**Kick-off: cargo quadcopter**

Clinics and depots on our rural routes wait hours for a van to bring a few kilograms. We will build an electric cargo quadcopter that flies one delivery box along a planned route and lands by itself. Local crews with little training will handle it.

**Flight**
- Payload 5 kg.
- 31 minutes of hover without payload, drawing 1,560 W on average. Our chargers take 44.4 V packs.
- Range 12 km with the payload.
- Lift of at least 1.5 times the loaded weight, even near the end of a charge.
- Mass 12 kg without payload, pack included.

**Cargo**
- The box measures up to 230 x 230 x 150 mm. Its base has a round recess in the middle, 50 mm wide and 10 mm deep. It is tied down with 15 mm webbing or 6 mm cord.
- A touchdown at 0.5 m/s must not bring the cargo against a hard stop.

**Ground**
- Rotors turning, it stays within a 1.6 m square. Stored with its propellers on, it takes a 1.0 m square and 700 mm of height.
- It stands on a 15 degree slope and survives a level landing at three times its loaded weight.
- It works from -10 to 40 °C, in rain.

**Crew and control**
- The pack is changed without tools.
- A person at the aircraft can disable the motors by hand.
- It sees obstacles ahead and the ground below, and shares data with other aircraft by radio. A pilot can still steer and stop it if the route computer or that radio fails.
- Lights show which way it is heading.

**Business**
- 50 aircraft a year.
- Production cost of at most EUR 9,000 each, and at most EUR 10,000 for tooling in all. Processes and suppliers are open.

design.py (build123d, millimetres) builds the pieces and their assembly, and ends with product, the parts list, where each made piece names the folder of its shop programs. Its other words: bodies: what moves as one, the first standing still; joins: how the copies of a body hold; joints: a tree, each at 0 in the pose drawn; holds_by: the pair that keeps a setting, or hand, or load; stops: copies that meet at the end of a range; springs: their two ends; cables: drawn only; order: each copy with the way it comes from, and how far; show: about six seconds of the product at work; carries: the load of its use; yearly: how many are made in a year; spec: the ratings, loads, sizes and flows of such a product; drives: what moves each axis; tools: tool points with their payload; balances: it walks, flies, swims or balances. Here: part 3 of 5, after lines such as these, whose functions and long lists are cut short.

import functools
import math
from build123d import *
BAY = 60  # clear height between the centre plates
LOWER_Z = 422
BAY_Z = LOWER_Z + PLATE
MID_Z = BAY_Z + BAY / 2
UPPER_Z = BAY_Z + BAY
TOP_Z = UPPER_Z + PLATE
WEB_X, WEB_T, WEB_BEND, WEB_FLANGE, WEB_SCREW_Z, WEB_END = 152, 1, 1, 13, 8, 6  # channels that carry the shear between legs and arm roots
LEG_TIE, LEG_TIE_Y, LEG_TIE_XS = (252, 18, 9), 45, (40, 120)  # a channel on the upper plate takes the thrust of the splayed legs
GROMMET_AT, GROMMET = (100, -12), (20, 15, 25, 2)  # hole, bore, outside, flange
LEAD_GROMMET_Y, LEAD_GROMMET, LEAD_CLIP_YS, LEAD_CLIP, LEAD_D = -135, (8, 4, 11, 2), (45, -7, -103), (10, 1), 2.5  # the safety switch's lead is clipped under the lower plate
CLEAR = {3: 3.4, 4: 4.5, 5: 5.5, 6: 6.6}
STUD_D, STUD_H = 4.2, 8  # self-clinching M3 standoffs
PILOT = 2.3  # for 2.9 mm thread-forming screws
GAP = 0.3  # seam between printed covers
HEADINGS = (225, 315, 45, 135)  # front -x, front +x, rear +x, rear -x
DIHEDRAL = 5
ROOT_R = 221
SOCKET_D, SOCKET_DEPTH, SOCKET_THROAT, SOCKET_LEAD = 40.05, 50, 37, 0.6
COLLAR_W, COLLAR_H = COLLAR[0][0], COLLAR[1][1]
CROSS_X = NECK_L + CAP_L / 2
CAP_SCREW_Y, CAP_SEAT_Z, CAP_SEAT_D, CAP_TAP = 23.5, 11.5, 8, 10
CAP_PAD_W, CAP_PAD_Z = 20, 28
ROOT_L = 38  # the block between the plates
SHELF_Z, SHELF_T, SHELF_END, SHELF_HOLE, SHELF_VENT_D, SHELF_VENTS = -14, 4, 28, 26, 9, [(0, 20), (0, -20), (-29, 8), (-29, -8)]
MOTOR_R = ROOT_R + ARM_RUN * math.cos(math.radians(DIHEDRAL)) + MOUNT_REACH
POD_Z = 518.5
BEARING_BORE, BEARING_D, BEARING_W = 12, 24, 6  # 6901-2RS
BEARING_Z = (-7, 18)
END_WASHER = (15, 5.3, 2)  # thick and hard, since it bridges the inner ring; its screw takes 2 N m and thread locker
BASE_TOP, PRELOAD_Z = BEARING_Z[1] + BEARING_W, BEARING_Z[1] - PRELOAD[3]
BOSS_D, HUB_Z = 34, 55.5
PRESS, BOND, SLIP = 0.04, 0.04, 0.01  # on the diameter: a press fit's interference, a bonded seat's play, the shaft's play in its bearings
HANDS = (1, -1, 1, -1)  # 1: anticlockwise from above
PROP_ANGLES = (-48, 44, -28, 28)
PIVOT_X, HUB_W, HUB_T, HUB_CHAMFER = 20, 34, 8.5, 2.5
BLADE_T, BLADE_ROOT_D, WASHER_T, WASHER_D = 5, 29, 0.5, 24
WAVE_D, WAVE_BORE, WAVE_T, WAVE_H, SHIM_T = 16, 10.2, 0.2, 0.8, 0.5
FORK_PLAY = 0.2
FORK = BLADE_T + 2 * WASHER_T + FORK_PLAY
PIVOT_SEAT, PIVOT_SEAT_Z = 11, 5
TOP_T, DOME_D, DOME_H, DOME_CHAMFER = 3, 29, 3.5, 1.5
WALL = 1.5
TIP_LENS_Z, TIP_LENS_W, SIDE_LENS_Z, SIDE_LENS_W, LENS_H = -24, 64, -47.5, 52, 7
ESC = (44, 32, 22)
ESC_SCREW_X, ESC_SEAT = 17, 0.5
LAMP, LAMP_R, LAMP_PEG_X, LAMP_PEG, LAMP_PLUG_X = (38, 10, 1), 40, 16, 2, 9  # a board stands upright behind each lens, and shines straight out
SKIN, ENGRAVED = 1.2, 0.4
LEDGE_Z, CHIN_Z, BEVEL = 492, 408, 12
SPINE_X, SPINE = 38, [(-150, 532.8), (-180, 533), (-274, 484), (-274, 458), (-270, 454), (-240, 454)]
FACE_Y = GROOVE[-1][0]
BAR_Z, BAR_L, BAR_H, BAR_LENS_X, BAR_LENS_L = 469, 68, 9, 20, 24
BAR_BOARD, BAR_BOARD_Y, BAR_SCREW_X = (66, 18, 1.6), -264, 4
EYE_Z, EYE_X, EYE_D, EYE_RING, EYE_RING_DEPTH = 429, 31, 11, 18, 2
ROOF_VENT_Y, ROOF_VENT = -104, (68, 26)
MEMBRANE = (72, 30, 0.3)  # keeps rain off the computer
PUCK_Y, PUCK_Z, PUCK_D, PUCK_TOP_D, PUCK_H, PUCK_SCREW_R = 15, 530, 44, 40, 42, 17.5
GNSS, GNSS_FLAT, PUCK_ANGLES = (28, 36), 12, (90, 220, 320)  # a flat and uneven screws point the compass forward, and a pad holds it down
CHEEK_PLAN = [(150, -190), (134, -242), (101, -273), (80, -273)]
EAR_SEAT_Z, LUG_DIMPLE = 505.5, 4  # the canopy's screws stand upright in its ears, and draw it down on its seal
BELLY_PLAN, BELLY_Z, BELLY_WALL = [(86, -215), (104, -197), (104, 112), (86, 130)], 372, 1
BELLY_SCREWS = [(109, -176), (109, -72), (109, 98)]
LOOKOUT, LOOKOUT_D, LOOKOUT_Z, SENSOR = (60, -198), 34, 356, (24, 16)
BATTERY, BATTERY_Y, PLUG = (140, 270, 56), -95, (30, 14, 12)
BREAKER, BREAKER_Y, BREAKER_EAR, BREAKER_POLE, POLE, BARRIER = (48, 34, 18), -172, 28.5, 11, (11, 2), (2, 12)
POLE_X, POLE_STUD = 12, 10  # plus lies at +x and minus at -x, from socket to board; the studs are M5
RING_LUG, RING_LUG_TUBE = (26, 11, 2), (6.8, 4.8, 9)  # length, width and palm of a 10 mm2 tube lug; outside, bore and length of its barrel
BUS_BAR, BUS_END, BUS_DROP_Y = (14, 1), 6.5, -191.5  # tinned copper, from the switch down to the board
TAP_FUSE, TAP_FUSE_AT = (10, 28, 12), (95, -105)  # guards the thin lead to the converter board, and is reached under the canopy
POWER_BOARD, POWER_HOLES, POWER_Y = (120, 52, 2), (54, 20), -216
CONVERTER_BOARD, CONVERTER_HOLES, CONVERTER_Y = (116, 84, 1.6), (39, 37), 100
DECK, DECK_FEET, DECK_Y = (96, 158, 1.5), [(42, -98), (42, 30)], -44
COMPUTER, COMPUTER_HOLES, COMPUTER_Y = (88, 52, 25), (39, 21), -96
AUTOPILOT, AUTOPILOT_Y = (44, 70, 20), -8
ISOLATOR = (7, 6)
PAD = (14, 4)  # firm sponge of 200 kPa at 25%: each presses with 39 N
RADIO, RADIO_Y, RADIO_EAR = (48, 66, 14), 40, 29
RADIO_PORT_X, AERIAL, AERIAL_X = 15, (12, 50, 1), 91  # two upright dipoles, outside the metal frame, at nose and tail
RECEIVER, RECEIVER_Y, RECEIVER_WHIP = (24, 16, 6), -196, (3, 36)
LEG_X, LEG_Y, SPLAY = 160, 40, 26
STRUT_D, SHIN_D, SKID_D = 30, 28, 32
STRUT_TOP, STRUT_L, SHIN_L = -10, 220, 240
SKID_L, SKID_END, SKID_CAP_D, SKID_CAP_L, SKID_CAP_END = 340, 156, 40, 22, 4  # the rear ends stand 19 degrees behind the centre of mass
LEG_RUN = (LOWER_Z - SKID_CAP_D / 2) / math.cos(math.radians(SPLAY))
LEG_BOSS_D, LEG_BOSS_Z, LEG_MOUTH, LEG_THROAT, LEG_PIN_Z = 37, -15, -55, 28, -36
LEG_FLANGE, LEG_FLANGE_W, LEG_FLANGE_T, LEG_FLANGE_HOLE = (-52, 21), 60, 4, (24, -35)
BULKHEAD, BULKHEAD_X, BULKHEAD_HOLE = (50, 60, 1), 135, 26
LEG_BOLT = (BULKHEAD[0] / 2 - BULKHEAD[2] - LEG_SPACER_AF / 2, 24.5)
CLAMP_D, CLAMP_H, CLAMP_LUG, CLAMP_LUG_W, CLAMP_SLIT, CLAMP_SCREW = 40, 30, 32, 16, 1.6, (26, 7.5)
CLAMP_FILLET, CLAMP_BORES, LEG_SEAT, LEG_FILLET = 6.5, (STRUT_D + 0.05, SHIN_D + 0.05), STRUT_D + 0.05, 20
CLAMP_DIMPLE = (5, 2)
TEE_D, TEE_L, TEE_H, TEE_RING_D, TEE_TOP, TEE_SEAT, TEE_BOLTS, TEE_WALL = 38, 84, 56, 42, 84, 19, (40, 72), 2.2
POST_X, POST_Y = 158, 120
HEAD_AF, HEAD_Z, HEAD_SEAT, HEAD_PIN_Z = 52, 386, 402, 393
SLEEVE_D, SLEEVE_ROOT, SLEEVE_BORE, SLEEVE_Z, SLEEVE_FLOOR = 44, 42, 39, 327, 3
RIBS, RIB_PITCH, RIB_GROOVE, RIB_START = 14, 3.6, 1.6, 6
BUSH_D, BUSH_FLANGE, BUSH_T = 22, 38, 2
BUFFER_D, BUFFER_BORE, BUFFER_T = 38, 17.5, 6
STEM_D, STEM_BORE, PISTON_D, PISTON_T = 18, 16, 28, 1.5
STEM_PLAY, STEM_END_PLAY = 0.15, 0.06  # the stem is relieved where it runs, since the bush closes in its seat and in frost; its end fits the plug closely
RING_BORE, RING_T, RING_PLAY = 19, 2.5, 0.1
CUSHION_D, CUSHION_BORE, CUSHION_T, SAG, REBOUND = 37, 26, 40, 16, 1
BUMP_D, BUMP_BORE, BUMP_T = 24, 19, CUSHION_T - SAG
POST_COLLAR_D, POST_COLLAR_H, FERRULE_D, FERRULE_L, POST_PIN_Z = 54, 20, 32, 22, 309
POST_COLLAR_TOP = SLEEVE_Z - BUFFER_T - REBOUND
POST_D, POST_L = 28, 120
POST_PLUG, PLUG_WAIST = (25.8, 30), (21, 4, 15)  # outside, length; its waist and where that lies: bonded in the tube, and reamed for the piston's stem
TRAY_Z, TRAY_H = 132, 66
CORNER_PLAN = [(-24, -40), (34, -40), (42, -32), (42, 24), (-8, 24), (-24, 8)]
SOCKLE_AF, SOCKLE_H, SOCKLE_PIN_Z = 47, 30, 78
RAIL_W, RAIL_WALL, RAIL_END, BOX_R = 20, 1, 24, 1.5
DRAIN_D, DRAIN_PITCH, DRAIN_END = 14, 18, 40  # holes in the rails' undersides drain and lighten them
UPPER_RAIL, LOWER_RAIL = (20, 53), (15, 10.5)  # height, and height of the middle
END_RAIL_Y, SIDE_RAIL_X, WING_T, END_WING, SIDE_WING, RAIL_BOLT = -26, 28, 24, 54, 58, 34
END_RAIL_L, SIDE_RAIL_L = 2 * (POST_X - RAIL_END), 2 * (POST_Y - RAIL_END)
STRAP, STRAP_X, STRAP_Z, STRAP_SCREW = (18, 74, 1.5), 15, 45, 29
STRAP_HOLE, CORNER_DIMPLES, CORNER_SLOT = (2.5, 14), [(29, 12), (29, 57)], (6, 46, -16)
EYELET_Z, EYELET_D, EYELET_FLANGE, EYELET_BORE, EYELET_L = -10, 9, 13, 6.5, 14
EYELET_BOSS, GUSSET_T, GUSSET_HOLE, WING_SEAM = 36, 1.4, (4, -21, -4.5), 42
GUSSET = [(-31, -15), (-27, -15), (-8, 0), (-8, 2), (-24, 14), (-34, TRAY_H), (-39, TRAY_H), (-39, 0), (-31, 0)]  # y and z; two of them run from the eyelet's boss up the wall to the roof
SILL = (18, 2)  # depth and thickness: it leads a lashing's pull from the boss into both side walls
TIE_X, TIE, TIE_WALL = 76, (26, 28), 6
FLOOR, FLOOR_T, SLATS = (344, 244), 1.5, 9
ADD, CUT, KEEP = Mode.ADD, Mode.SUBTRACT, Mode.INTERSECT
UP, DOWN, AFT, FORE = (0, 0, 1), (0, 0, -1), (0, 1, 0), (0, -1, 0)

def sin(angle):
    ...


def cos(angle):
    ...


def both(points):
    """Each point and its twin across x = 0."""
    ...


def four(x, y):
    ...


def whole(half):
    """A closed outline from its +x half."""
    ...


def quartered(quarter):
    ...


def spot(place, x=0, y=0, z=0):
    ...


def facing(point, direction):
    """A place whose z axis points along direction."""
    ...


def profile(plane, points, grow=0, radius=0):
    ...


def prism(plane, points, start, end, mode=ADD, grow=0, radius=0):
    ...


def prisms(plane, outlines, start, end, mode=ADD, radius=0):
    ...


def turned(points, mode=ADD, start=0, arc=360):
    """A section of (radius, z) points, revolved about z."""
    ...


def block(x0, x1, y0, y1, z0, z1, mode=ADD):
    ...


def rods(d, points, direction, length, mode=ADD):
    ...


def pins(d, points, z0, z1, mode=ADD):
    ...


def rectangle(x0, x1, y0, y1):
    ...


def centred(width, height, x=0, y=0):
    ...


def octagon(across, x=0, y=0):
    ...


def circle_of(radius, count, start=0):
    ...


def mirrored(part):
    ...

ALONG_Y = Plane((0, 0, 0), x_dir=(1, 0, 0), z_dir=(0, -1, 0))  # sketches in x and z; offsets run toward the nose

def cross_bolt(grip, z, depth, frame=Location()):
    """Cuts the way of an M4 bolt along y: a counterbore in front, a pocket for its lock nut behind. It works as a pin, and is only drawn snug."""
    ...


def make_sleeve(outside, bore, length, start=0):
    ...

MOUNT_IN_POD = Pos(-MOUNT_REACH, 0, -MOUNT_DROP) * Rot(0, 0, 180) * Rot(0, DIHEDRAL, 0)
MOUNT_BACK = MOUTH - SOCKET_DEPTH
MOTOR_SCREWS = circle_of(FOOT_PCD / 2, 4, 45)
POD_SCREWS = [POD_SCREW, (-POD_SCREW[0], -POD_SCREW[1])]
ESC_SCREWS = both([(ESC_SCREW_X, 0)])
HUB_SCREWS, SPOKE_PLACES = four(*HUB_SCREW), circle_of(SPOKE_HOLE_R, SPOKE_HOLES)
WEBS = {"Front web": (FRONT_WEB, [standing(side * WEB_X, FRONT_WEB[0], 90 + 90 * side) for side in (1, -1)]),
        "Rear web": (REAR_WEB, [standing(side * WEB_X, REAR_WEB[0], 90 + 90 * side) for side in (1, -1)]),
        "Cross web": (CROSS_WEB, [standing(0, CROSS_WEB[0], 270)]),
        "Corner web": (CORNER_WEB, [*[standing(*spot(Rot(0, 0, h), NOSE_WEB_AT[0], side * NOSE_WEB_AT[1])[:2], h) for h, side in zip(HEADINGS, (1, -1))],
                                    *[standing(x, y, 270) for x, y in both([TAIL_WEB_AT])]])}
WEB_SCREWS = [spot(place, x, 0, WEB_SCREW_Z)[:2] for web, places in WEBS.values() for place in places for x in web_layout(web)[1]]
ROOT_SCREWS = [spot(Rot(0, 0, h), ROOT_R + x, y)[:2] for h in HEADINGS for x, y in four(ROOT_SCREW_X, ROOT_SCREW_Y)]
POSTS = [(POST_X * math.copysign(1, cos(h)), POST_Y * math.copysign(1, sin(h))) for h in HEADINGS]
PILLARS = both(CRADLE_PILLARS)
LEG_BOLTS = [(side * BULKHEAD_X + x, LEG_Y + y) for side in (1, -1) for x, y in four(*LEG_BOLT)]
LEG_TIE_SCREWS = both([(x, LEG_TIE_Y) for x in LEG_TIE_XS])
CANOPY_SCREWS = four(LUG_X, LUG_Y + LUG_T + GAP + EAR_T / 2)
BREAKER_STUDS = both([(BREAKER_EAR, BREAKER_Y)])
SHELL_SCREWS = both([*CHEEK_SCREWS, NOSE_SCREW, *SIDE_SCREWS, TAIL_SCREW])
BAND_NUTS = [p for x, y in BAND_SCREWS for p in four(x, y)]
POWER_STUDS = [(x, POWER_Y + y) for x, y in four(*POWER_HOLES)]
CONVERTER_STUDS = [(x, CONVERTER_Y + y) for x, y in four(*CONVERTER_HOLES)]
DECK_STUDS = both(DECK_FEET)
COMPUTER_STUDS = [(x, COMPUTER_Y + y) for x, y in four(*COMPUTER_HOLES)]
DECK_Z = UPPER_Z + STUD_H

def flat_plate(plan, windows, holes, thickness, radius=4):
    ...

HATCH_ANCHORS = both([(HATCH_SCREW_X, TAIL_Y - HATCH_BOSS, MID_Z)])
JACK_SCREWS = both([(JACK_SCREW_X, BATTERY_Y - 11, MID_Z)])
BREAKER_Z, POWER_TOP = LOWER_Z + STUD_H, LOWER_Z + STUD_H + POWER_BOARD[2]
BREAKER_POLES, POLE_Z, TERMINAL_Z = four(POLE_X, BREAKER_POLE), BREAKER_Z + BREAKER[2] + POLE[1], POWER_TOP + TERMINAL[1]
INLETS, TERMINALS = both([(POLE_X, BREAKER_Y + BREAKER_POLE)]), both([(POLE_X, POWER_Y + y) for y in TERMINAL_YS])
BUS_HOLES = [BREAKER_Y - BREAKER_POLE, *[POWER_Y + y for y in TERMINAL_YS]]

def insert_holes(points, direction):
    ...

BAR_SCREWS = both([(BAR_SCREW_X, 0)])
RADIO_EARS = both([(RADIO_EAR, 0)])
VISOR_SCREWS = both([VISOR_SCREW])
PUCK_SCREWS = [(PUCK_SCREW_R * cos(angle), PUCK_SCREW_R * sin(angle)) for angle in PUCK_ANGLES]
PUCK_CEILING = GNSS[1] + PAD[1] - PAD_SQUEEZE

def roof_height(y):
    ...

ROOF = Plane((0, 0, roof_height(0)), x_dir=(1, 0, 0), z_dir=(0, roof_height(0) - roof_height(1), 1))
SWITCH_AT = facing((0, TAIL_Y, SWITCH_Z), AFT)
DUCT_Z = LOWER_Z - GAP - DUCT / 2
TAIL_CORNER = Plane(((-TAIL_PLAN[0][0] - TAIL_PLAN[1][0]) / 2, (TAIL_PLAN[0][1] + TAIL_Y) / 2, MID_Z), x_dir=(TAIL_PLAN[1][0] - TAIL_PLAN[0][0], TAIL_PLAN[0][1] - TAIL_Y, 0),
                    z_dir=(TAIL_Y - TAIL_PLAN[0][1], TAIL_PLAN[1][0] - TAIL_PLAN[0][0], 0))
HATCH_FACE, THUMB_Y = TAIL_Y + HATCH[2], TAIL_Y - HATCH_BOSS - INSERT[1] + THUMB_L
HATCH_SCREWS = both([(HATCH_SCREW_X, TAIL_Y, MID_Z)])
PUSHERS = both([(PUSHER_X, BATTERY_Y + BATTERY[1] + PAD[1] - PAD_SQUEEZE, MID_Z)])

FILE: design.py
def make_belly():
    plan, lookouts, ears = whole(BELLY_PLAN), both([LOOKOUT]), [(x, RADIO_Y + y) for x, y in RADIO_EARS]
    side, front = BELLY_PLAN[1][0], BELLY_PLAN[0][1]
    with BuildPart() as belly:
        prism(Plane.XY, plan, BELLY_Z, LOWER_Z)
        for z in (BELLY_Z, BELLY_Z + 12):
            prism(Plane.XY, plan, z, z + SKIN, grow=5)
        prisms(Plane.XY, [centred(3, 8, x, front) for x in range(-75, 76, 30)] + [centred(2 * side + 8, 2, 0, y) for y in range(-150, 91, 48)], BELLY_Z, LOWER_Z - 18)
        for x, y in lookouts:
            prism(Plane.XY, octagon(LOOKOUT_D, x, y), LOOKOUT_Z, BELLY_Z + 1, radius=4)
        chamfer(belly.edges().group_by(Axis.Z)[0], 2)
        pins(11, both(BELLY_SCREWS), BELLY_Z, BELLY_Z + 14)
        pins(11, both(BELLY_SCREWS), LOWER_Z - 6, LOWER_Z)
        prism(Plane.XY, plan, BELLY_Z + SKIN, LOWER_Z, CUT, grow=-BELLY_WALL)
        pins(6.6, both(BELLY_SCREWS), BELLY_Z, LOWER_Z - 6, CUT)
        pins(CLEAR[3], both(BELLY_SCREWS), BELLY_Z, LOWER_Z, CUT)
        pins(SENSOR[0] + 4, lookouts, LOOKOUT_Z + SKIN, BELLY_Z + SKIN, CUT)
        pins(18.3, lookouts, LOOKOUT_Z, BELLY_Z, CUT)
        pins(7, ears, BELLY_Z + SKIN, BELLY_Z + 10)
        pins(PILOT, ears, BELLY_Z + SKIN, BELLY_Z + 10, CUT)
        prisms(Plane.XY, [centred(84, 12, x, y) for x in (46, -46) for y in (*range(-172, 9, 18), 76, 94, 112)], BELLY_Z, BELLY_Z + SKIN, CUT, 4)  # air inlets
        prism(ALONG_Y, centred(6, 2 * (LOWER_Z - DUCT_Z + 3), 0, LOWER_Z), -BELLY_PLAN[-1][1], SKIN - BELLY_PLAN[-1][1], CUT, radius=2.5)
    return belly.part


def make_lead_clip():
    (wide, thick), axis = LEAD_CLIP, DUCT_Z - LOWER_Z
    with BuildPart() as clip:
        prism(Plane.XY, centred(wide, wide), -thick, 0, radius=1)
        prism(ALONG_Y, rectangle(-LEAD_D, LEAD_D, axis - LEAD_D, -thick / 2), -wide / 4, wide / 4)
        rods(LEAD_D, [(0, -wide / 2, axis)], AFT, wide, CUT)
        block(-LEAD_D / 3, LEAD_D / 3, -wide / 2, wide / 2, axis - LEAD_D, axis, CUT)
    return clip.part


def make_puck():
    with BuildPart() as puck:
        turned([(0, 0), (PUCK_D / 2 + 2, 0), (PUCK_D / 2 + 2, 2), (PUCK_D / 2, 3.5), (PUCK_TOP_D / 2, PUCK_H), (0, PUCK_H)])
        fillet(puck.edges().group_by(Axis.Z)[-1], 3)
        turned([(0, 0), (GNSS[0] / 2 + GAP, 0), (GNSS[0] / 2 + GAP, 10), (PUCK_TOP_D / 2 - 1, 14), (PUCK_TOP_D / 2 - 2.5, PUCK_CEILING), (0, PUCK_CEILING)], CUT)
        block(-8, 8, -GNSS[0] / 2 - 1, -GNSS_FLAT - 0.1, 0, 10)
        pins(PILOT, PUCK_SCREWS, 0, 10, CUT)
    return puck.part


# Legs: z runs up the strut, x outward
LEG_LEVEL = Rot(0, SPLAY, 0)  # the lower plate, seen from the leg
FLANGE_HOLES = [(BULKHEAD_X - LEG_X + x, y) for x, y in four(*LEG_BOLT)]


def socket_side():
    """The leg socket seen from the front: a level flange on a slanted boss."""
    on_plate = lambda x, z: spot(LEG_LEVEL, x, 0, z)[::2]
    under = lambda x: (x, -LEG_FLANGE_T / cos(SPLAY) - x * sin(SPLAY) / cos(SPLAY))
    r = LEG_BOSS_D / 2
    with BuildSketch(ALONG_Y) as side:
        Polygon((-r, LEG_MOUTH), (r, LEG_MOUTH), on_plate(r / cos(SPLAY), 0), on_plate(LEG_FLANGE[0], 0), on_plate(LEG_FLANGE[0], -LEG_FLANGE_T), under(-r), align=None)
        fillet(side.vertices().sort_by_distance((*under(-r), 0))[0], LEG_FILLET)
    return side.sketch

def make_leg_socket():
    r = LEG_BOSS_D / 2
    with BuildPart() as socket:
        extrude(socket_side(), amount=LEG_FLANGE_W / 2, both=True)
        with Locations(LEG_LEVEL):
            for end in (1, -1):
                block(-80, 80, end * r, end * LEG_FLANGE_W, -100, -LEG_FLANGE_T, CUT)
            pins(CLEAR[4], FLANGE_HOLES, -LEG_FLANGE_T, 0, CUT)
            pins(LEG_FLANGE_HOLE[0], [(LEG_FLANGE_HOLE[1], 0)], -LEG_FILLET, 0, CUT)
        turned(rectangle(r, 2 * r, LEG_MOUTH, LEG_BOSS_Z), CUT)
        turned([(0, LEG_MOUTH), (LEG_SEAT / 2 + SOCKET_LEAD, LEG_MOUTH), (LEG_SEAT / 2, LEG_MOUTH + SOCKET_LEAD), (LEG_SEAT / 2, STRUT_TOP), (LEG_THROAT / 2, STRUT_TOP),
                (LEG_THROAT / 2, 10), (0, 10)], CUT)
        rods(CLEAR[4], [(0, -r, LEG_PIN_Z)], AFT, LEG_BOSS_D, CUT)
    return socket.part


def clamp_outline():
    with BuildSketch() as outline:
        Circle(CLAMP_D / 2)
        Rectangle(CLAMP_LUG, CLAMP_LUG_W, align=(Align.MIN, Align.CENTER))
        fillet(outline.vertices().group_by(Axis.X)[-1], 2)
        fillet(outline.vertices().filter_by(lambda v: 10 < v.X < CLAMP_D / 2), CLAMP_FILLET)
    return outline.sketch


CLAMP_SCREWS = [(CLAMP_SCREW[0], -CLAMP_LUG_W / 2, z) for z in (CLAMP_SCREW[1], -CLAMP_SCREW[1])]


def make_leg_clamp():
    with BuildPart() as clamp:
        extrude(clamp_outline(), amount=CLAMP_H / 2, both=True)
        pins(CLAMP_BORES[0], [(0, 0)], 0, CLAMP_H / 2, CUT)
        pins(CLAMP_BORES[1], [(0, 0)], -CLAMP_H / 2, 0, CUT)
        block(0, CLAMP_LUG, -CLAMP_SLIT / 2, CLAMP_SLIT / 2, -CLAMP_H, CLAMP_H, CUT)
        rods(4, CLAMP_SCREWS, AFT, CLAMP_LUG_W, CUT)
        rods(CLEAR[4], CLAMP_SCREWS, AFT, CLAMP_LUG_W / 2, CUT)
        for end in (1, -1):
            rods(CLAMP_DIMPLE[0], [(0, end * CLAMP_D / 2, 0)], (0, -end, 0), CLAMP_DIMPLE[1], CUT)
    return clamp.part


TEE_GRIP, SKID_BOLT = 34, Rot(0, 0, 90)  # between the seats of its cross bolts and nuts; the skid's bolt lies across


def tee_gusset(inset):
    with BuildPart(mode=Mode.PRIVATE) as gusset:
        for z, long, corner in ((0, TEE_L, 4), (TEE_H, TEE_D + 1, 14)):
            with BuildSketch(Plane.XY.offset(z)):
                RectangleRounded(TEE_D - 0.4 - 2 * inset, long - 1 - 2 * inset, corner - inset)
        loft(ruled=True)
    return gusset.part


def make_tee():
    with BuildPart() as hollow:
        add(tee_gusset(TEE_WALL))
        block(-TEE_D, TEE_D, -TEE_L, TEE_L, 0, TEE_H - TEE_WALL, KEEP)
        block(-7, 7, -TEE_L, TEE_L, TEE_BOLTS[0] - 7, TEE_H, CUT)
        pins(SHIN_D + 2 * TEE_WALL, [(0, 0)], 0, TEE_H, CUT)
        block(-TEE_D, TEE_D, -5, 5, 0, TEE_H, CUT)
    with BuildPart() as tee:
        add(tee_gusset(0))
        rods(TEE_D, [(0, -TEE_L / 2, 0)], AFT, TEE_L)
        turned([(0, TEE_H), (TEE_D / 2 - 2, TEE_H), (TEE_D / 2 - 2, TEE_H + 3), (TEE_RING_D / 2 - 1, TEE_H + 3), (TEE_RING_D / 2, TEE_H + 4), (TEE_RING_D / 2, TEE_TOP - 1), (TEE_RING_D / 2 - 1, TEE_TOP), (0, TEE_TOP)])
        rods(SKID_D + 0.2, [(0, -TEE_L / 2, 0)], AFT, TEE_L, CUT)
        turned([(0, 0), (SHIN_D / 2 - 2, 0), (SHIN_D / 2 - 2, TEE_SEAT), (SHIN_D / 2 + 0.1, TEE_SEAT), (SHIN_D / 2 + 0.1, TEE_TOP - 0.8), (SHIN_D / 2 + 0.9, TEE_TOP), (0, TEE_TOP)], CUT)
        add(hollow.part, mode=CUT)
        for start in (-50, 130):
            turned(rectangle(SHIN_D / 2, TEE_RING_D / 2 - TEE_WALL, TEE_H + 6, TEE_TOP - 6), CUT, start, 100)
        for z in TEE_BOLTS:
            cross_bolt(TEE_GRIP, z, TEE_L / 2)
        cross_bolt(TEE_GRIP, 0, 5, SKID_BOLT)
    return tee.part


def make_skid_cap():
    with BuildPart() as cap:
        pins(SKID_CAP_D, [(0, 0)], SKID_CAP_END - SKID_CAP_L, SKID_CAP_END)
        fillet(cap.edges().group_by(Axis.Z)[-1], 3)
        pins(SKID_D - 0.4, [(0, 0)], -SKID_CAP_L, 0, CUT)
    return cap.part


# Tray posts, drawn at their heights on the aircraft
HEAD_GRIP, HEAD_ROOF, HEAD_WASHER = 47, 5, (18, 6.4, 1.6)
LIMITER_D = 12  # wider than the clinch nut's hole: the screw draws it against the plate, and the nylon bears no preload
SLEEVE_BED = SLEEVE_Z + SLEEVE_FLOOR
CUSHION_Z = SLEEVE_BED + BUSH_T
PISTON_Z = CUSHION_Z + CUSHION_T
RIB_GROOVES = [SLEEVE_Z + RIB_START + k * RIB_PITCH for k in range(RIBS)]


def make_post_head():
    x, y = min(ROOT_SCREWS, key=lambda p: math.dist(p, (POST_X, POST_Y)))
    with BuildPart() as head:
        for z, across in ((HEAD_Z, HEAD_AF - 4), (HEAD_Z + 3, HEAD_AF), (HEAD_SEAT + 2, HEAD_AF), (LOWER_Z - 6, HEAD_AF - 10), (LOWER_Z, HEAD_AF - 10)):
            add(profile(Plane.XY.offset(z), octagon(across)))
        loft(ruled=True)
        turned([(0, HEAD_Z), (SLEEVE_ROOT / 2 + 0.8, HEAD_Z), (SLEEVE_ROOT / 2 + 0.1, HEAD_Z + 0.7), (SLEEVE_ROOT / 2 + 0.1, HEAD_SEAT), (SLEEVE_BORE / 2, HEAD_SEAT), (SLEEVE_BORE / 2, HEAD_SEAT + 1),
                (SLEEVE_ROOT / 2 + 1, HEAD_SEAT + 3), (18, LOWER_Z - HEAD_ROOF - 2), (16, LOWER_Z - HEAD_ROOF), (0, LOWER_Z - HEAD_ROOF)], CUT)
        pins(LIMITER_D + GAP, [(0, 0)], HEAD_SEAT, LOWER_Z, CUT)
        pins(7, both([(POST_X - WEB_X + WEB_SCREW_Z, 0)]), LOWER_Z - 2, LOWER_Z, CUT)  # clears a web screw
        pins(8.4, four(POST_X - x, y - POST_Y), LOWER_Z - 2.6, LOWER_Z, CUT)  # one of these clocks it on a root screw
        cross_bolt(HEAD_GRIP, HEAD_PIN_Z, 5)
        for side in (1, -1):
            prism(Plane.YZ, centred(6, 11, 0, HEAD_PIN_Z + 3), side * HEAD_AF / 2 - 3, side * HEAD_AF / 2 + 3, CUT, radius=2.5)
    return head.part


SLEEVE_OUTSIDE = [(SLEEVE_ROOT / 2 - 0.4, HEAD_SEAT), (SLEEVE_ROOT / 2, HEAD_SEAT - 0.4), (SLEEVE_ROOT / 2, HEAD_Z - 0.5), (SLEEVE_D / 2, HEAD_Z - 0.5), (SLEEVE_D / 2, SLEEVE_Z + 1),
                  (SLEEVE_D / 2 - 1, SLEEVE_Z)]
SLEEVE_MOUTH = [(BUSH_D / 2 + 0.4, SLEEVE_Z), (BUSH_D / 2, SLEEVE_Z + 0.4)]


def make_damper_sleeve():
    with BuildPart() as sleeve:
        turned([*SLEEVE_OUTSIDE, *SLEEVE_MOUTH, (BUSH_D / 2, SLEEVE_BED), (SLEEVE_BORE / 2, SLEEVE_BED), (SLEEVE_BORE / 2, HEAD_SEAT)])
        revolve([profile(Plane.XZ, rectangle(SLEEVE_ROOT / 2, SLEEVE_D, z, z + RIB_GROOVE)).face() for z in RIB_GROOVES], mode=CUT)
        rods(CLEAR[4], [(0, -SLEEVE_D / 2, HEAD_PIN_Z)], AFT, SLEEVE_D, CUT)
    return sleeve.part


BUSH_END = SLEEVE_Z
BUSH_OUTSIDE = [(BUSH_D / 2 - 0.6, BUSH_END), ((BUSH_D + PRESS) / 2, BUSH_END + 0.5), ((BUSH_D + PRESS) / 2, SLEEVE_BED), (BUSH_FLANGE / 2, SLEEVE_BED), (BUSH_FLANGE / 2, CUSHION_Z)]


def make_guide_bush():
    """Pressed into the sleeve; its flange lies under the cushion."""
    with BuildPart() as bush:
        turned([(STEM_D / 2, BUSH_END), *BUSH_OUTSIDE, (STEM_D / 2, CUSHION_Z)])
    return bush.part


def make_rebound_ring():
    """It grips the piston's stem, and so cannot leave its place."""
    return make_sleeve(BUFFER_D, BUFFER_BORE, BUFFER_T)


POST_TOP = TRAY_Z + TRAY_H + POST_L
STEM_END, STEM_R, RING_TOP = POST_TOP - POST_PLUG[1], (STEM_D - STEM_END_PLAY) / 2, PISTON_Z + RING_T
PISTON_OUTSIDE = [(STEM_R - 0.5, STEM_END), (STEM_R, STEM_END + 1), (STEM_R, PISTON_Z), (RING_BORE / 2 - 0.2, PISTON_Z), ((RING_BORE + PRESS) / 2, PISTON_Z + 0.4), ((RING_BORE + PRESS) / 2, RING_TOP),
                  (PISTON_D / 2, RING_TOP), (PISTON_D / 2, RING_TOP + PISTON_T)]
STEM_RELIEF = [(STEM_R, POST_TOP), ((STEM_D - STEM_PLAY) / 2, POST_COLLAR_TOP), ((STEM_D - STEM_PLAY) / 2, PISTON_Z), (STEM_D / 2, PISTON_Z)]


def make_piston():
    with BuildPart() as piston:
        turned([(STEM_BORE / 2, STEM_END), *PISTON_OUTSIDE, (STEM_BORE / 2, RING_TOP + PISTON_T)])
        turned(STEM_RELIEF, CUT)
        rods(CLEAR[4], [(0, -STEM_D / 2, POST_PIN_Z)], AFT, STEM_D, CUT)
    return piston.part


RING_OUTSIDE = [((SLEEVE_BORE - RING_PLAY) / 2 - 0.3, PISTON_Z), ((SLEEVE_BORE - RING_PLAY) / 2, PISTON_Z + 0.3), ((SLEEVE_BORE - RING_PLAY) / 2, RING_TOP)]


def make_piston_ring():
    with BuildPart() as ring:
        turned([(RING_BORE / 2, PISTON_Z), *RING_OUTSIDE, (RING_BORE / 2, RING_TOP)])
    return ring.part


def make_cushion():
    return make_sleeve(CUSHION_D, CUSHION_BORE, CUSHION_T)


def make_bump_stop():
    return make_sleeve(BUMP_D, BUMP_BORE, BUMP_T)


def make_post_plug():
    r, (waist, low, high) = POST_PLUG[0] / 2, PLUG_WAIST
    with BuildPart() as plug:
        turned([(STEM_D / 2, STEM_END), (r - 0.6, STEM_END), (r, STEM_END + 1), (r, POST_TOP), (STEM_D / 2 + 0.6, POST_TOP), (STEM_D / 2, POST_TOP - 1)])
        turned(rectangle(waist / 2, r, STEM_END + low, STEM_END + high), CUT)
        rods(CLEAR[4], [(0, -r, POST_PIN_Z)], AFT, 2 * r, CUT)
    return plug.part


COLLAR_GRIP = 44


def make_post_collar():
    top, r = POST_COLLAR_TOP, POST_COLLAR_D / 2
    low, bore = top - POST_COLLAR_H, POST_D / 2 + 0.15
    with BuildPart() as collar:
        turned([(STEM_D / 2 + 0.2, top), (r - 2, top), (r, top - 2), (r, low + 3), (r - 3, low), (FERRULE_D / 2, low), (FERRULE_D / 2, low - FERRULE_L), (bore + 0.6, low - FERRULE_L),
                (bore, low - FERRULE_L + 1), (bore, POST_TOP), (STEM_D / 2 + 0.2, POST_TOP)])
        for start in (-67, 113):  # hollow from below
            turned([(FERRULE_D / 2 + 0.5, low), (r - 4, low), (r - 2, low + 3.5), (r - 2, top - 3), (r - 3, top - 2), (FERRULE_D / 2 + 0.5, top - 2)], CUT, start, 134)
        for angle in (-40, 0, 40, 140, 180, 220):
            rods(5, [(r * cos(angle), r * sin(angle), POST_PIN_Z)], (-cos(angle), -sin(angle), 0), 6, CUT)
        cross_bolt(COLLAR_GRIP, POST_PIN_Z, 6)
    return collar.part


# Tray; a corner stands round its post, with z = 0 at the tray's underside
CORNER_FACE = CORNER_PLAN[0][1]
STRAP_SCREWS = [(STRAP_X, CORNER_FACE, STRAP_Z + z) for z in (STRAP_SCREW, -STRAP_SCREW)]
RAILS = (UPPER_RAIL, LOWER_RAIL)
SOCKLE_GRIP = 38


def lashing_braces():
    (d, y, z), left, right = GUSSET_HOLE, STRAP_X - EYELET_BOSS / 2, STRAP_X + EYELET_BOSS / 2
    with BuildPart() as braces:
        prism(Plane.XY, CORNER_PLAN, 0, SILL[1], grow=-SKIN)
        block(-POST_X, POST_X, CORNER_FACE + SILL[0], POST_Y, 0, SILL[1], CUT)
        for x in (left, right - GUSSET_T):
            prism(Plane.YZ, GUSSET, x, x + GUSSET_T)
        rods(d, [(left, y, z)], (1, 0, 0), EYELET_BOSS, CUT)
    return braces.part


@functools.cache
def make_tray_corner_a():
    with BuildPart() as corner:
        for z, across in ((TRAY_H, SOCKLE_AF), (TRAY_H + 8, SOCKLE_AF), (TRAY_H + SOCKLE_H - 7, 37)):
            add(profile(Plane.XY.offset(z), octagon(across)))
        loft(ruled=True)
        pins(35, [(0, 0)], TRAY_H, TRAY_H + SOCKLE_H)
        prism(Plane.XY, CORNER_PLAN, 0, TRAY_H, radius=2)
        prism(Plane.XY, CORNER_PLAN, 0, TRAY_H - 2.5, CUT, grow=-SKIN - 0.1)
        for start in (-55, 125):
            turned([(POST_D / 2 + 2, 0), (21, 0), (21, TRAY_H + 9), (POST_D / 2 + 2, TRAY_H + 22)], CUT, start, 110)
        prism(Plane.YZ, [(CORNER_FACE, TRAY_H), (CORNER_FACE, TRAY_H + 16), (-10, TRAY_H + 19), (-10, TRAY_H)], STRAP_X - 7, STRAP_X + 7)
        prism(ALONG_Y, rectangle(STRAP_X - EYELET_BOSS / 2, STRAP_X + EYELET_BOSS / 2, 2 * EYELET_Z, 6), -CORNER_FACE - EYELET_L + 1, -CORNER_FACE + 1, radius=5)
        prisms(ALONG_Y, [centred(9, 16, STRAP_X + x, EYELET_Z + 1) for x in (11.5, -11.5)], -CORNER_FACE - EYELET_L + 1, -CORNER_FACE - 1, CUT)
        prism(Plane.XY, centred(END_WING - RAIL_END, WING_T, -(END_WING + RAIL_END) / 2, END_RAIL_Y), 0, TRAY_H)
        prism(Plane.XY, centred(WING_T, SIDE_WING - RAIL_END, SIDE_RAIL_X, (SIDE_WING + RAIL_END) / 2), 0, TRAY_H)
        for high, z in RAILS:
            prism(Plane.YZ, centred(RAIL_W, high, END_RAIL_Y, z), -END_WING, -RAIL_END, CUT, grow=0.2)
            prism(ALONG_Y, centred(RAIL_W, high, SIDE_RAIL_X, z), -SIDE_WING, -RAIL_END, CUT, grow=0.2)
            rods(CLEAR[3], [(-RAIL_BOLT, END_RAIL_Y - WING_T / 2, z)], AFT, WING_T, CUT)
            rods(CLEAR[3], [(SIDE_RAIL_X - WING_T / 2, RAIL_BOLT, z)], (1, 0, 0), WING_T, CUT)
        middle = (UPPER_RAIL[1] - UPPER_RAIL[0] / 2 + LOWER_RAIL[1] + LOWER_RAIL[0] / 2) / 2
        for x, wide in ((RAIL_BOLT, 11), (END_WING, 20)):
            prism(ALONG_Y, centred(wide, 20, -x, middle), -END_RAIL_Y - WING_T / 2, -END_RAIL_Y + WING_T / 2, CUT, radius=wide * 0.36)
        for y, wide in ((RAIL_BOLT, 11), (SIDE_WING, 24)):
            prism(Plane.YZ, centred(wide, 20, y, middle), SIDE_RAIL_X - WING_T / 2, SIDE_RAIL_X + WING_T / 2, CUT, radius=wide * 0.36)
        between = centred(RAIL_W, 21, 0, middle)  # wings and strap block are hollow
        prism(Plane.YZ, [(END_RAIL_Y + y, z) for y, z in between], -END_WING, -RAIL_END, CUT)
        prism(ALONG_Y, [(SIDE_RAIL_X + x, z) for x, z in between], -SIDE_WING, -RAIL_END, CUT)
        block(STRAP_X - 5.5, STRAP_X + 5.5, CORNER_FACE + 10.5, -21, 0, TRAY_H + 15, CUT)
        rods(3.5, [(x, CORNER_FACE, z) for x, z in CORNER_DIMPLES], AFT, ENGRAVED, CUT)
        flank = max(x for x, _ in CORNER_PLAN)
        prism(Plane.YZ, centred(*CORNER_SLOT[:2], CORNER_SLOT[2], TRAY_H / 2), flank - ENGRAVED, flank, CUT, radius=2.5)
        for angle in (0, 180, 225):
            rods(2.5, [(SOCKLE_AF / 2 * cos(angle), SOCKLE_AF / 2 * sin(angle), TRAY_H + 5)], (-cos(angle), -sin(angle), 0), 1, CUT)
        turned([(0, 0), (POST_D / 2 - 3, 0), (POST_D / 2 - 3, TRAY_H), (POST_D / 2 + 0.1, TRAY_H), (POST_D / 2 + 0.1, TRAY_H + SOCKLE_H - 0.8), (POST_D / 2 + 0.9, TRAY_H + SOCKLE_H), (0, TRAY_H + SOCKLE_H)], CUT)
        add(lashing_braces())
        block(-WING_SEAM - 0.5, -WING_SEAM + 0.5, END_RAIL_Y - WING_T / 2, END_RAIL_Y - WING_T / 2 + ENGRAVED, 0, TRAY_H, CUT)
        cross_bolt(SOCKLE_GRIP, SOCKLE_PIN_Z, 8)
        rods(7, STRAP_SCREWS[1:], AFT, 9)
        rods(PILOT, STRAP_SCREWS, AFT, 9, CUT)
        rods(EYELET_D + 0.1, [(STRAP_X, CORNER_FACE - 1, EYELET_Z)], AFT, EYELET_L, CUT)
    return corner.part


def make_tray_corner_b():
    return mirrored(make_tray_corner_a())


def make_strap():
    return flat_plate(centred(*STRAP[:2]), [], [(CLEAR[3], [(0, STRAP_SCREW), (0, -STRAP_SCREW)]), (STRAP_HOLE[0], [(0, STRAP_HOLE[1])])], STRAP[2], radius=5)


EYELET_OUTSIDE = [(EYELET_D / 2 - 0.3, -EYELET_L), (EYELET_D / 2, 0.3 - EYELET_L), (EYELET_D / 2, 0), (EYELET_FLANGE / 2, 0), (EYELET_FLANGE / 2, 1.5)]


def make_eyelet():
    with BuildPart() as eyelet:
        turned([(EYELET_BORE / 2, -EYELET_L), *EYELET_OUTSIDE, (EYELET_BORE / 2, 1.5)])
    return eyelet.part


def rail_holes(length, ties):
    return [(x, CLEAR[3]) for x in (length / 2 + RAIL_END - RAIL_BOLT, RAIL_BOLT - RAIL_END - length / 2)] + [(x, CLEAR[4]) for x in (TIE_X, -TIE_X) if ties]


def rail_drains(length, high, ties):
    count = int((length - 2 * DRAIN_END) / DRAIN_PITCH) + 1
    places = [(k - (count - 1) / 2) * DRAIN_PITCH for k in range(count)]
    return [(x, 0, -high / 2) for x in places if not ties or abs(abs(x) - TIE_X) > (TIE[0] + DRAIN_D) / 2]


def rail(length, high, ties=False):
    with BuildPart() as tube:
        with BuildSketch(Plane.YZ):
            RectangleRounded(RAIL_W, high, BOX_R)
            RectangleRounded(RAIL_W - 2 * RAIL_WALL, high - 2 * RAIL_WALL, BOX_R - RAIL_WALL, mode=CUT)
        extrude(amount=length / 2, both=True)
        for x, d in rail_holes(length, ties):
            rods(d, [(x, -RAIL_W / 2, 0)], AFT, RAIL_W, CUT)
        rods(DRAIN_D, rail_drains(length, high, ties), UP, RAIL_WALL, CUT)
    return tube.part


def make_upper_end_rail():
    return rail(END_RAIL_L, UPPER_RAIL[0])


def make_lower_end_rail():
    return rail(END_RAIL_L, LOWER_RAIL[0], True)


def make_upper_side_rail():
    return rail(SIDE_RAIL_L, UPPER_RAIL[0])


def make_lower_side_rail():
    return rail(SIDE_RAIL_L, LOWER_RAIL[0])


def make_tie_down():
    with BuildPart() as tie:
        prism(ALONG_Y, centred(*TIE), -RAIL_W / 2 + 4, RAIL_W / 2 + TIE_WALL, radius=5)
        chamfer(tie.edges().group_by(Axis.Y)[0], 2)
        block(-TIE[0], TIE[0], -RAIL_W / 2, RAIL_W / 2, -LOWER_RAIL[0] / 2 - 0.2, LOWER_RAIL[0] / 2 + 0.2, CUT)
        for end in (1, -1):
            block(-8, 8, -6, 4, end * LOWER_RAIL[0] / 2, end * (TIE[1] / 2 - 3), CUT)
            block(-8, 8, -RAIL_W, RAIL_W, end * LOWER_RAIL[0] / 2 + end * 0.2, end * (TIE[1] / 2 - 3.5), CUT)  # way for a 15 mm cargo strap
        rods(CLEAR[4], [(0, 0, 0)], FORE, RAIL_W, CUT)
        prism(ALONG_Y, centred(14, 14), RAIL_W / 2 + TIE_WALL - 2, RAIL_W / 2 + TIE_WALL, CUT, radius=2)
    return tie.part


FLOOR_Z = LOWER_RAIL[1] + LOWER_RAIL[0] / 2
BEAM_END = POST_Y - END_RAIL_Y - RAIL_W / 2


def make_tray_floor():
    x, y = FLOOR[0] / 2, FLOOR[1] / 2
    notch_x, notch_y, lip_x, lip_y = POST_X - RAIL_END - 2, POST_Y - RAIL_END - 16, POST_X + SIDE_RAIL_X - 2, POST_Y - SIDE_WING - 2
    ribs = [(k - (SLATS - 1) / 2) * FLOOR[1] / SLATS for k in range(SLATS)]
    gaps = [((a + b) / 2, x - 18 if abs(a + b) / 2 < notch_y - 8 else notch_x - 12) for a, b in zip(ribs, ribs[1:])]
    with BuildPart() as floor:
        prism(Plane.XY, quartered([(lip_x, lip_y), (x - 6, lip_y), (x - 6, notch_y), (notch_x, notch_y), (notch_x, y)]), FLOOR_Z, FLOOR_Z + FLOOR_T, radius=3)
        prisms(Plane.XY, [centred(2 * (x - 8 if abs(v) < notch_y else notch_x - 2), 2, 0, v) for v in ribs], FLOOR_Z - 5, FLOOR_Z + FLOOR_T + 2)
        prisms(Plane.XY, [rectangle(start, end, v - 8, v + 8) for v, reach in gaps for inner in [24 if abs(v) < 20 else 3]
                          for start, end in ((-reach, -TIE_X - 5), (-TIE_X + 5, -inner), (inner, TIE_X - 5), (TIE_X + 5, reach))],
               FLOOR_Z, FLOOR_Z + FLOOR_T, CUT, 4)
        prisms(Plane.XY, [centred(3, 2 * BEAM_END, side * TIE_X) for side in (1, -1)], FLOOR_Z - LOWER_RAIL[0], FLOOR_Z)
        prisms(Plane.XY, [centred(2 * TIE_X, 2, 0, v) for v in ribs if abs(v) < 30], FLOOR_Z - LOWER_RAIL[0] + 2, FLOOR_Z)  # under the boss
        prisms(Plane.XY, [centred(12, BEAM_END - y + 4, u, v) for u, v in four(TIE_X, (BEAM_END + y - 4) / 2)], FLOOR_Z - LOWER_RAIL[0], FLOOR_Z)
        for end in (1, -1):
            insert_holes(both([(TIE_X, end * BEAM_END, LOWER_RAIL[1])]), (0, -end, 0))
        turned([(0, FLOOR_Z), (20, FLOOR_Z), (20, FLOOR_Z + 5), (14, FLOOR_Z + 11), (0, FLOOR_Z + 11)])
        pins(9, [(0, 0)], 0, FLOOR_Z + 11, CUT)
        pins(6, circle_of(13, 4, 45), 0, FLOOR_Z + 11, CUT)
    return floor.part


# Where each copy stands. Copies are numbered arm by arm, leg by leg and post by post.
def on(frames, *places):
    return [frame * place for frame in frames for place in places]


def at(points, z, direction=UP):
    return [facing((x, y, z), direction) for x, y in points]


HERE, HALF_TURN = Location(), Rot(0, 0, 180)
ROOTS = [Rot(0, 0, h) * Pos(ROOT_R, 0, MID_Z) * Rot(0, -DIHEDRAL, 0) for h in HEADINGS]
PODS = [Rot(0, 0, h) * Pos(MOTOR_R, 0, POD_Z) for h in HEADINGS]
MOUNTS = on(PODS, MOUNT_IN_POD)
SOCKETS = on(ROOTS, Pos(ROOT_L / 2, 0, 0)) + MOUNTS
ROTORS = [Pos(pod.position) * Rot(0, 0, angle) for pod, angle in zip(PODS, PROP_ANGLES)]
HUBS = on(ROTORS, Pos(0, 0, HUB_Z))
FORKS = on(HUBS, Pos(PIVOT_X, 0, HUB_T), HALF_TURN * Pos(PIVOT_X, 0, HUB_T))
BLADES = on(FORKS, Pos(0, 0, WASHER_T + BLADE_T / 2))
RED_PODS, GREEN_PODS = PODS[1:3], [PODS[0], PODS[3]]  # red on the left, which is +x
LEGS = [Pos(side * LEG_X, LEG_Y, LOWER_Z) * turn * Rot(0, -SPLAY, 0) for side, turn in ((1, HERE), (-1, HALF_TURN))]
LEG_CLAMPS, TEES = on(LEGS, Pos(0, 0, STRUT_TOP - STRUT_L)), on(LEGS, Pos(0, 0, -LEG_RUN))
SKIDS = [Pos(0, SKID_END - LEG_Y, 0) * Pos(tee.position) * Rot(0, -side * SPLAY, 0) * Rot(90, 0, 0) for side, tee in zip((1, -1), TEES)]
POST_AXES = [Pos(x, y, 0) * (HALF_TURN if y > 0 else HERE) for x, y in POSTS]
CORNERS = on(POST_AXES, Pos(0, 0, TRAY_Z))
HANDED = (-1, 1, -1, 1)  # which of the two mirrored tray corners
TIES = [turn * Pos(x, END_RAIL_Y - POST_Y, TRAY_Z + LOWER_RAIL[1]) for turn in (HERE, HALF_TURN) for x in (TIE_X, -TIE_X)]
VISOR_AT = Pos(0, FACE_Y, EYE_Z) * Rot(90, 0, 0)
BAR_BOARD_AT = Pos(0, BAR_BOARD_Y + BAR_BOARD[2], BAR_Z) * Rot(90, 0, 0)
POWER_AT, CONVERTER_AT = Pos(0, POWER_Y, LOWER_Z + STUD_H), Pos(0, CONVERTER_Y, DECK_Z)
DECK_TOP, COMPUTER_Z = DECK_Z + DECK[2], DECK_Z + STUD_H
AUTOPILOT_Z, RADIO_Z = DECK_TOP + ISOLATOR[1], BELLY_Z + 10
LAMPS_IN_POD = [Rot(0, 0, heading) * Location(Plane((LAMP_R - LAMP[2], 0, z), x_dir=AFT, z_dir=(1, 0, 0))) for heading, z in ((0, TIP_LENS_Z), (90, SIDE_LENS_Z), (270, SIDE_LENS_Z))]
AERIALS = [Location(Plane((AERIAL_X, CHEEK_PLAN[-1][1] + SKIN, (CHIN_Z + LEDGE_Z) / 2), x_dir=(-1, 0, 0), z_dir=AFT)), TAIL_CORNER.offset(SKIN).location]


def across(frames, half, *heights, nut=False):
    """Bolts that pass along y, seated half in front of each frame's axis, or their nuts behind it."""
    return on(frames, *[facing((0, half if nut else -half, z), AFT if nut else FORE) for z in heights])


def on_corners(places):
    return [corner * place for corner, hand in zip(CORNERS, HANDED) for place in places(hand)]


def rail_bolts(end):
    return on_corners(lambda hand: [*[facing((-hand * RAIL_BOLT, END_RAIL_Y - end * WING_T / 2, z), (0, -end, 0)) for _, z in RAILS],
                                    *[facing((hand * (SIDE_RAIL_X + end * WING_T / 2), RAIL_BOLT, z), (hand * end, 0, 0)) for _, z in RAILS]])


def rails(z, side):
    place = Pos(POST_X + SIDE_RAIL_X, 0, TRAY_Z + z) * Rot(0, 0, 90) if side else Pos(0, END_RAIL_Y - POST_Y, TRAY_Z + z)
    return [place, HALF_TURN * place]


PLACES = {
    "Lower plate": [Pos(0, 0, LOWER_Z)],
    "Upper plate": [Pos(0, 0, UPPER_Z)],
    "Root clamp": ROOTS,
    "Root screw": at(ROOT_SCREWS, LOWER_Z, DOWN) + at(ROOT_SCREWS, TOP_Z),
    "Pillar": at(PILLARS, BAY_Z),
    "Pillar screw": at(PILLARS, LOWER_Z, DOWN) + [Pos(x, y, TOP_Z + WEB_T * (y == LEG_TIE_Y)) for x, y in PILLARS],
    **{name: places for name, (_, places) in WEBS.items()},
    "Leg tie": [Pos(0, LEG_TIE_Y, TOP_Z)],
    "Leg tie nut": at(LEG_TIE_SCREWS, TOP_Z + WEB_T),
    "Leg tie screw": at(LEG_TIE_SCREWS, UPPER_Z, DOWN),
    "Web nut": [facing((x, y, MID_Z - end * (BAY / 2 - WEB_T)), (0, 0, end)) for x, y in WEB_SCREWS for end in (1, -1)],
    "Web screw": at(WEB_SCREWS, LOWER_Z, DOWN) + at(WEB_SCREWS, TOP_Z),
    "Post nut": at(POSTS, BAY_Z),
    "Cover nut": at(both(BELLY_SCREWS), BAY_Z) + at(BAND_NUTS + CANOPY_SCREWS, UPPER_Z, DOWN),
    "Spacer screw": at(LEG_BOLTS, TOP_Z),
    "Standoff": at(POWER_STUDS, LOWER_Z) + at(CONVERTER_STUDS + DECK_STUDS, UPPER_Z) + at(COMPUTER_STUDS, DECK_Z),
    "Board screw": at(POWER_STUDS, POWER_TOP) + at(CONVERTER_STUDS, DECK_Z + CONVERTER_BOARD[2]) + at(DECK_STUDS, DECK_TOP) + at(COMPUTER_STUDS, COMPUTER_Z + 1.6),
    "Switch standoff": at(BREAKER_STUDS, LOWER_Z),
    "Switch screw": at(BREAKER_STUDS, BREAKER_Z + 2),
    "Grommet": at(both([GROMMET_AT]), TOP_Z),
    "Lead grommet": [Pos(0, LEAD_GROMMET_Y, BAY_Z)],
    "Lead clip": [Pos(0, y, LOWER_Z) for y in LEAD_CLIP_YS],
    "Leg bulkhead": [Pos(side * BULKHEAD_X, LEG_Y, BAY_Z) for side in (1, -1)],
    "Leg spacer": at(LEG_BOLTS, BAY_Z),
    "Battery cradle": [HERE],
    "Battery": [Pos(0, BATTERY_Y, BAY_Z + WALL)],
    "Battery socket": [Pos(0, BATTERY_Y, MID_Z)],
    "Power switch": [Pos(0, BREAKER_Y, BREAKER_Z)],
    "Cradle screw": [facing((x, y - 2.5, z), FORE) for x, y, z in JACK_SCREWS],
    "Power board": [POWER_AT],

    "Board terminal": [Pos(x, y, POWER_TOP) for x, y in TERMINALS],
    "Bus bar": [Pos(x, 0, 0) for x in (POLE_X, -POLE_X)],
    "Ring lug": [Pos(x, y, POLE_Z) for x, y in INLETS],
    "Pole nut": at(INLETS, POLE_Z + RING_LUG[2]) + at(both([(POLE_X, BUS_HOLES[0])]), POLE_Z + BUS_BAR[1]) + at(TERMINALS, TERMINAL_Z + BUS_BAR[1]),
    "Converter board": [CONVERTER_AT],
    "Tap fuse": [Pos(*TAP_FUSE_AT, TOP_Z)],
    "Avionics deck": [Pos(0, 0, DECK_Z)],
    "Computer": [Pos(0, COMPUTER_Y, COMPUTER_Z)],
    "Isolator pad": [Pos(x, AUTOPILOT_Y + y, DECK_TOP) for x, y in four(15, 26)],
    "Flight controller": [Pos(0, AUTOPILOT_Y, AUTOPILOT_Z)],
    "Arm tube": on(ROOTS, Pos(ROOT_L / 2 + MOUNT_BACK, 0, 0) * Rot(0, 90, 0)),
    "Tube cap": SOCKETS,
    "Cap screw": on(SOCKETS, *[Pos(CROSS_X, y, CAP_SEAT_Z) for y in (CAP_SCREW_Y, -CAP_SCREW_Y)]),
    "Arm bolt": on(SOCKETS, Pos(CROSS_X, 0, CAP_PAD_Z)),
    "Arm nut": on(SOCKETS, facing((CROSS_X, 0, -COLLAR_H), DOWN)),
    "Motor mount": MOUNTS,
    "Motor base": PODS,
    "Motor screw": on(PODS, *at(MOTOR_SCREWS, SHELF_Z - SHELF_T, DOWN)),
    "Stator": PODS,
    "Windings": PODS,
    "Bearing outer ring": on(PODS, *[Pos(0, 0, z) for z in BEARING_Z]),
    "Bearing inner ring": on(PODS, *[Pos(0, 0, z) for z in BEARING_Z]),
    "Bearing spacer": on(PODS, Pos(0, 0, BEARING_Z[0] + BEARING_W)),
    "Preload spring": on(PODS, Pos(0, 0, PRELOAD_Z)),
    "Magnet ring": ROTORS,
    "Flux ring": ROTORS,
    "Balance ring": ROTORS,
    "Bell": ROTORS,
    "Motor shaft": ROTORS,
    "Shaft washer": on(ROTORS, facing((0, 0, BEARING_Z[0]), DOWN)),
    "Shaft screw": on(ROTORS, facing((0, 0, BEARING_Z[0] - END_WASHER[2]), DOWN)),
    "Hub": HUBS,
    "Hub screw": on(HUBS, *at(HUB_SCREWS, HUB_T + FORK + TOP_T)),
    "Hub top": on(HUBS, Pos(0, 0, HUB_T + FORK)),
    "Blade washer": on(FORKS, HERE, Pos(0, 0, WASHER_T + BLADE_T)),
    "Pivot shim": on(FORKS, Pos(0, 0, FORK - FORK_PLAY)),
    "Wave washer": on(FORKS, Pos(0, 0, FORK - FORK_PLAY + SHIM_T)),
    "Pivot screw": on(FORKS, Pos(0, 0, FORK + PIVOT_SEAT_Z)),
    "Blade ccw": [place for k, place in enumerate(BLADES) if HANDS[k // 2] > 0],
    "Blade cw": [place for k, place in enumerate(BLADES) if HANDS[k // 2] < 0],
    "Blade bush": BLADES,
    "Speed controller": on(PODS, Pos(0, 0, SHELF_Z - SHELF_T)),
    "Controller screw": on(PODS, *at(ESC_SCREWS, SHELF_Z - SHELF_T - ESC[2] + ESC_SEAT, DOWN)),
    "Pod shell": PODS,
    "Pod base": PODS,
    "Pod screw": on(PODS, *at(POD_SCREWS, SHELF_Z - SHELF_T - 2, DOWN)),
    "Pod light board": on(RED_PODS, *LAMPS_IN_POD),
    "Green pod light board": on(GREEN_PODS, *LAMPS_IN_POD),
    "Light screw": on([BAR_BOARD_AT], *at(BAR_SCREWS, 0, DOWN)),
    "Red tip lens": RED_PODS,
    "Green tip lens": GREEN_PODS,
    "Red side lens": on(RED_PODS, Rot(0, 0, 90), Rot(0, 0, 270)),
    "Green side lens": on(GREEN_PODS, Rot(0, 0, 90), Rot(0, 0, 270)),
    "Canopy": [HERE],
    "Vent membrane": [ROOF.location * Pos(0, ROOF_VENT_Y, -SKIN - MEMBRANE[2])],
    "Canopy seal": [Pos(0, 0, TOP_Z)],
    "Lap tape": [HERE],
    "Canopy screw": at(CANOPY_SCREWS, EAR_SEAT_Z),
    "Antenna puck": [Pos(0, PUCK_Y, PUCK_Z)],
    "Satellite antenna": [Pos(0, PUCK_Y, PUCK_Z)],
    "Antenna pad": [Pos(0, PUCK_Y, PUCK_Z + PUCK_CEILING - PAD[1])],
    "Puck screw": at([(x, PUCK_Y + y) for x, y in PUCK_SCREWS], roof_height(PUCK_Y) - 2.5, DOWN),
    "Nose": [HERE],
    "Sensor plate": [VISOR_AT],
    "Stereo camera": [VISOR_AT],
    "Sensor screw": on([VISOR_AT], *at(VISOR_SCREWS, -SKIN, DOWN)),
    "Red bar lens": [Pos(BAR_LENS_X, SPINE[2][0] + SKIN, BAR_Z) * Rot(90, 0, 0)],
    "Green bar lens": [Pos(-BAR_LENS_X, SPINE[2][0] + SKIN, BAR_Z) * Rot(90, 0, 0)],
    "Nose light board": [BAR_BOARD_AT],
    "Left cheek": [HERE],
    "Right cheek": [HERE],
    "Side panel": [HERE, HALF_TURN],
    "Root cover A": [HERE, HALF_TURN],
    "Root cover B": [HERE, HALF_TURN],
    "Root cover screw": at(BAND_NUTS, TOP_Z + 6.5),
    "Tail": [HERE],
    "Shell screw": at(SHELL_SCREWS, LOWER_Z, DOWN),
    "Safety switch": [SWITCH_AT],
    "Safety button": [SWITCH_AT],
    "Safety switch nut": [SWITCH_AT],
    "Hatch insert": [facing(p, AFT) for p in HATCH_ANCHORS],
    "Hatch": [HERE],
    "Hatch pad": [Pos(p) * Rot(90, 0, 0) for p in PUSHERS],
    "Captive insert": [facing((x, THUMB_Y, z), AFT) for x, _, z in HATCH_SCREWS],
    "Hatch screw": [facing((x, THUMB_Y, z), AFT) for x, _, z in HATCH_SCREWS],
    "Belly": [HERE],
    "Belly screw": at(both(BELLY_SCREWS), LOWER_Z - 6, DOWN),
    "Range sensor": [Pos(*LOOKOUT, LOOKOUT_Z)],
    "Landing camera": [Pos(-LOOKOUT[0], LOOKOUT[1], LOOKOUT_Z)],
    "Mesh radio": [Pos(0, RADIO_Y, RADIO_Z)],
    "Radio screw": at([(x, RADIO_Y + y) for x, y in RADIO_EARS], RADIO_Z + 2),
    "Radio antenna": AERIALS,
    "Control receiver": [Pos(0, RECEIVER_Y, BELLY_Z + SKIN)],
    "Leg socket": LEGS,
    "Leg bolt": at(LEG_BOLTS, LOWER_Z - LEG_FLANGE_T, DOWN),
    "Upper strut": LEG_CLAMPS,
    "Lower strut": on(TEES, Pos(0, 0, TEE_SEAT)),
    "Leg clamp": LEG_CLAMPS,
    "Clamp screw": on(LEG_CLAMPS, *[facing(p, FORE) for p in CLAMP_SCREWS]),
    "Strut bolt": across([LEGS[0], LEGS[1] * HALF_TURN], LEG_BOSS_D / 2, LEG_PIN_Z),
    "Strut nut": across([LEGS[0], LEGS[1] * HALF_TURN], LEG_BOSS_D / 2, LEG_PIN_Z, nut=True),
    "Skid tee": TEES,
    "Tee bolt": [p for tee in TEES for p in [*across([tee], TEE_GRIP / 2, *TEE_BOLTS), *across([tee * SKID_BOLT], TEE_GRIP / 2, 0)]],
    "Tee nut": [p for tee in TEES for p in [*across([tee], TEE_GRIP / 2, *TEE_BOLTS, nut=True), *across([tee * SKID_BOLT], TEE_GRIP / 2, 0, nut=True)]],
    "Skid tube": SKIDS,
    "Skid cap": on(SKIDS, Rot(180, 0, 0), Pos(0, 0, SKID_L)),
    "Post head": POST_AXES,
    "Head sleeve": on(POST_AXES, Pos(0, 0, LOWER_Z - HEAD_ROOF)),
    "Head washer": on(POST_AXES, facing((0, 0, LOWER_Z - HEAD_ROOF), DOWN)),
    "Head screw": on(POST_AXES, facing((0, 0, LOWER_Z - HEAD_ROOF - HEAD_WASHER[2]), DOWN)),
    "Damper sleeve": POST_AXES,
    "Sleeve bolt": across(POST_AXES, HEAD_GRIP / 2, HEAD_PIN_Z),
    "Sleeve nut": across(POST_AXES, HEAD_GRIP / 2, HEAD_PIN_Z, nut=True),
    "Guide bush": POST_AXES,
    "Damper cushion": on(POST_AXES, Pos(0, 0, CUSHION_Z)),
    "Bump stop": on(POST_AXES, Pos(0, 0, CUSHION_Z)),
    "Damper piston": POST_AXES,
    "Piston ring": POST_AXES,
    "Rebound ring": on(POST_AXES, Pos(0, 0, POST_COLLAR_TOP)),
    "Post collar": POST_AXES,
    "Collar bolt": across(POST_AXES, COLLAR_GRIP / 2, POST_PIN_Z),
    "Collar nut": across(POST_AXES, COLLAR_GRIP / 2, POST_PIN_Z, nut=True),
    "Post tube": on(CORNERS, Pos(0, 0, TRAY_H)),
    "Post plug": POST_AXES,
    "Foot bolt": across(CORNERS, SOCKLE_GRIP / 2, SOCKLE_PIN_Z),
    "Foot nut": across(CORNERS, SOCKLE_GRIP / 2, SOCKLE_PIN_Z, nut=True),
    "Tray corner A": CORNERS[1::2],
    "Tray corner B": CORNERS[::2],
    "Corner strap": on_corners(lambda hand: [Pos(hand * STRAP_X, CORNER_FACE, STRAP_Z) * Rot(90, 0, 0)]),
    "Strap screw": on_corners(lambda hand: [facing((hand * x, y - STRAP[2], z), FORE) for x, y, z in STRAP_SCREWS]),
    "Lashing eyelet": on_corners(lambda hand: [facing((hand * STRAP_X, CORNER_FACE - 1, EYELET_Z), FORE)]),
    "Upper end rail": rails(UPPER_RAIL[1], False),
    "Lower end rail": rails(LOWER_RAIL[1], False),
    "Upper side rail": rails(UPPER_RAIL[1], True),
    "Lower side rail": rails(LOWER_RAIL[1], True),
    "Rail bolt": rail_bolts(1),
    "Rail nut": rail_bolts(-1),
    "Tray floor": [Pos(0, 0, TRAY_Z)],
    "Floor insert": on(TIES, facing((0, RAIL_W / 2, 0), FORE)),
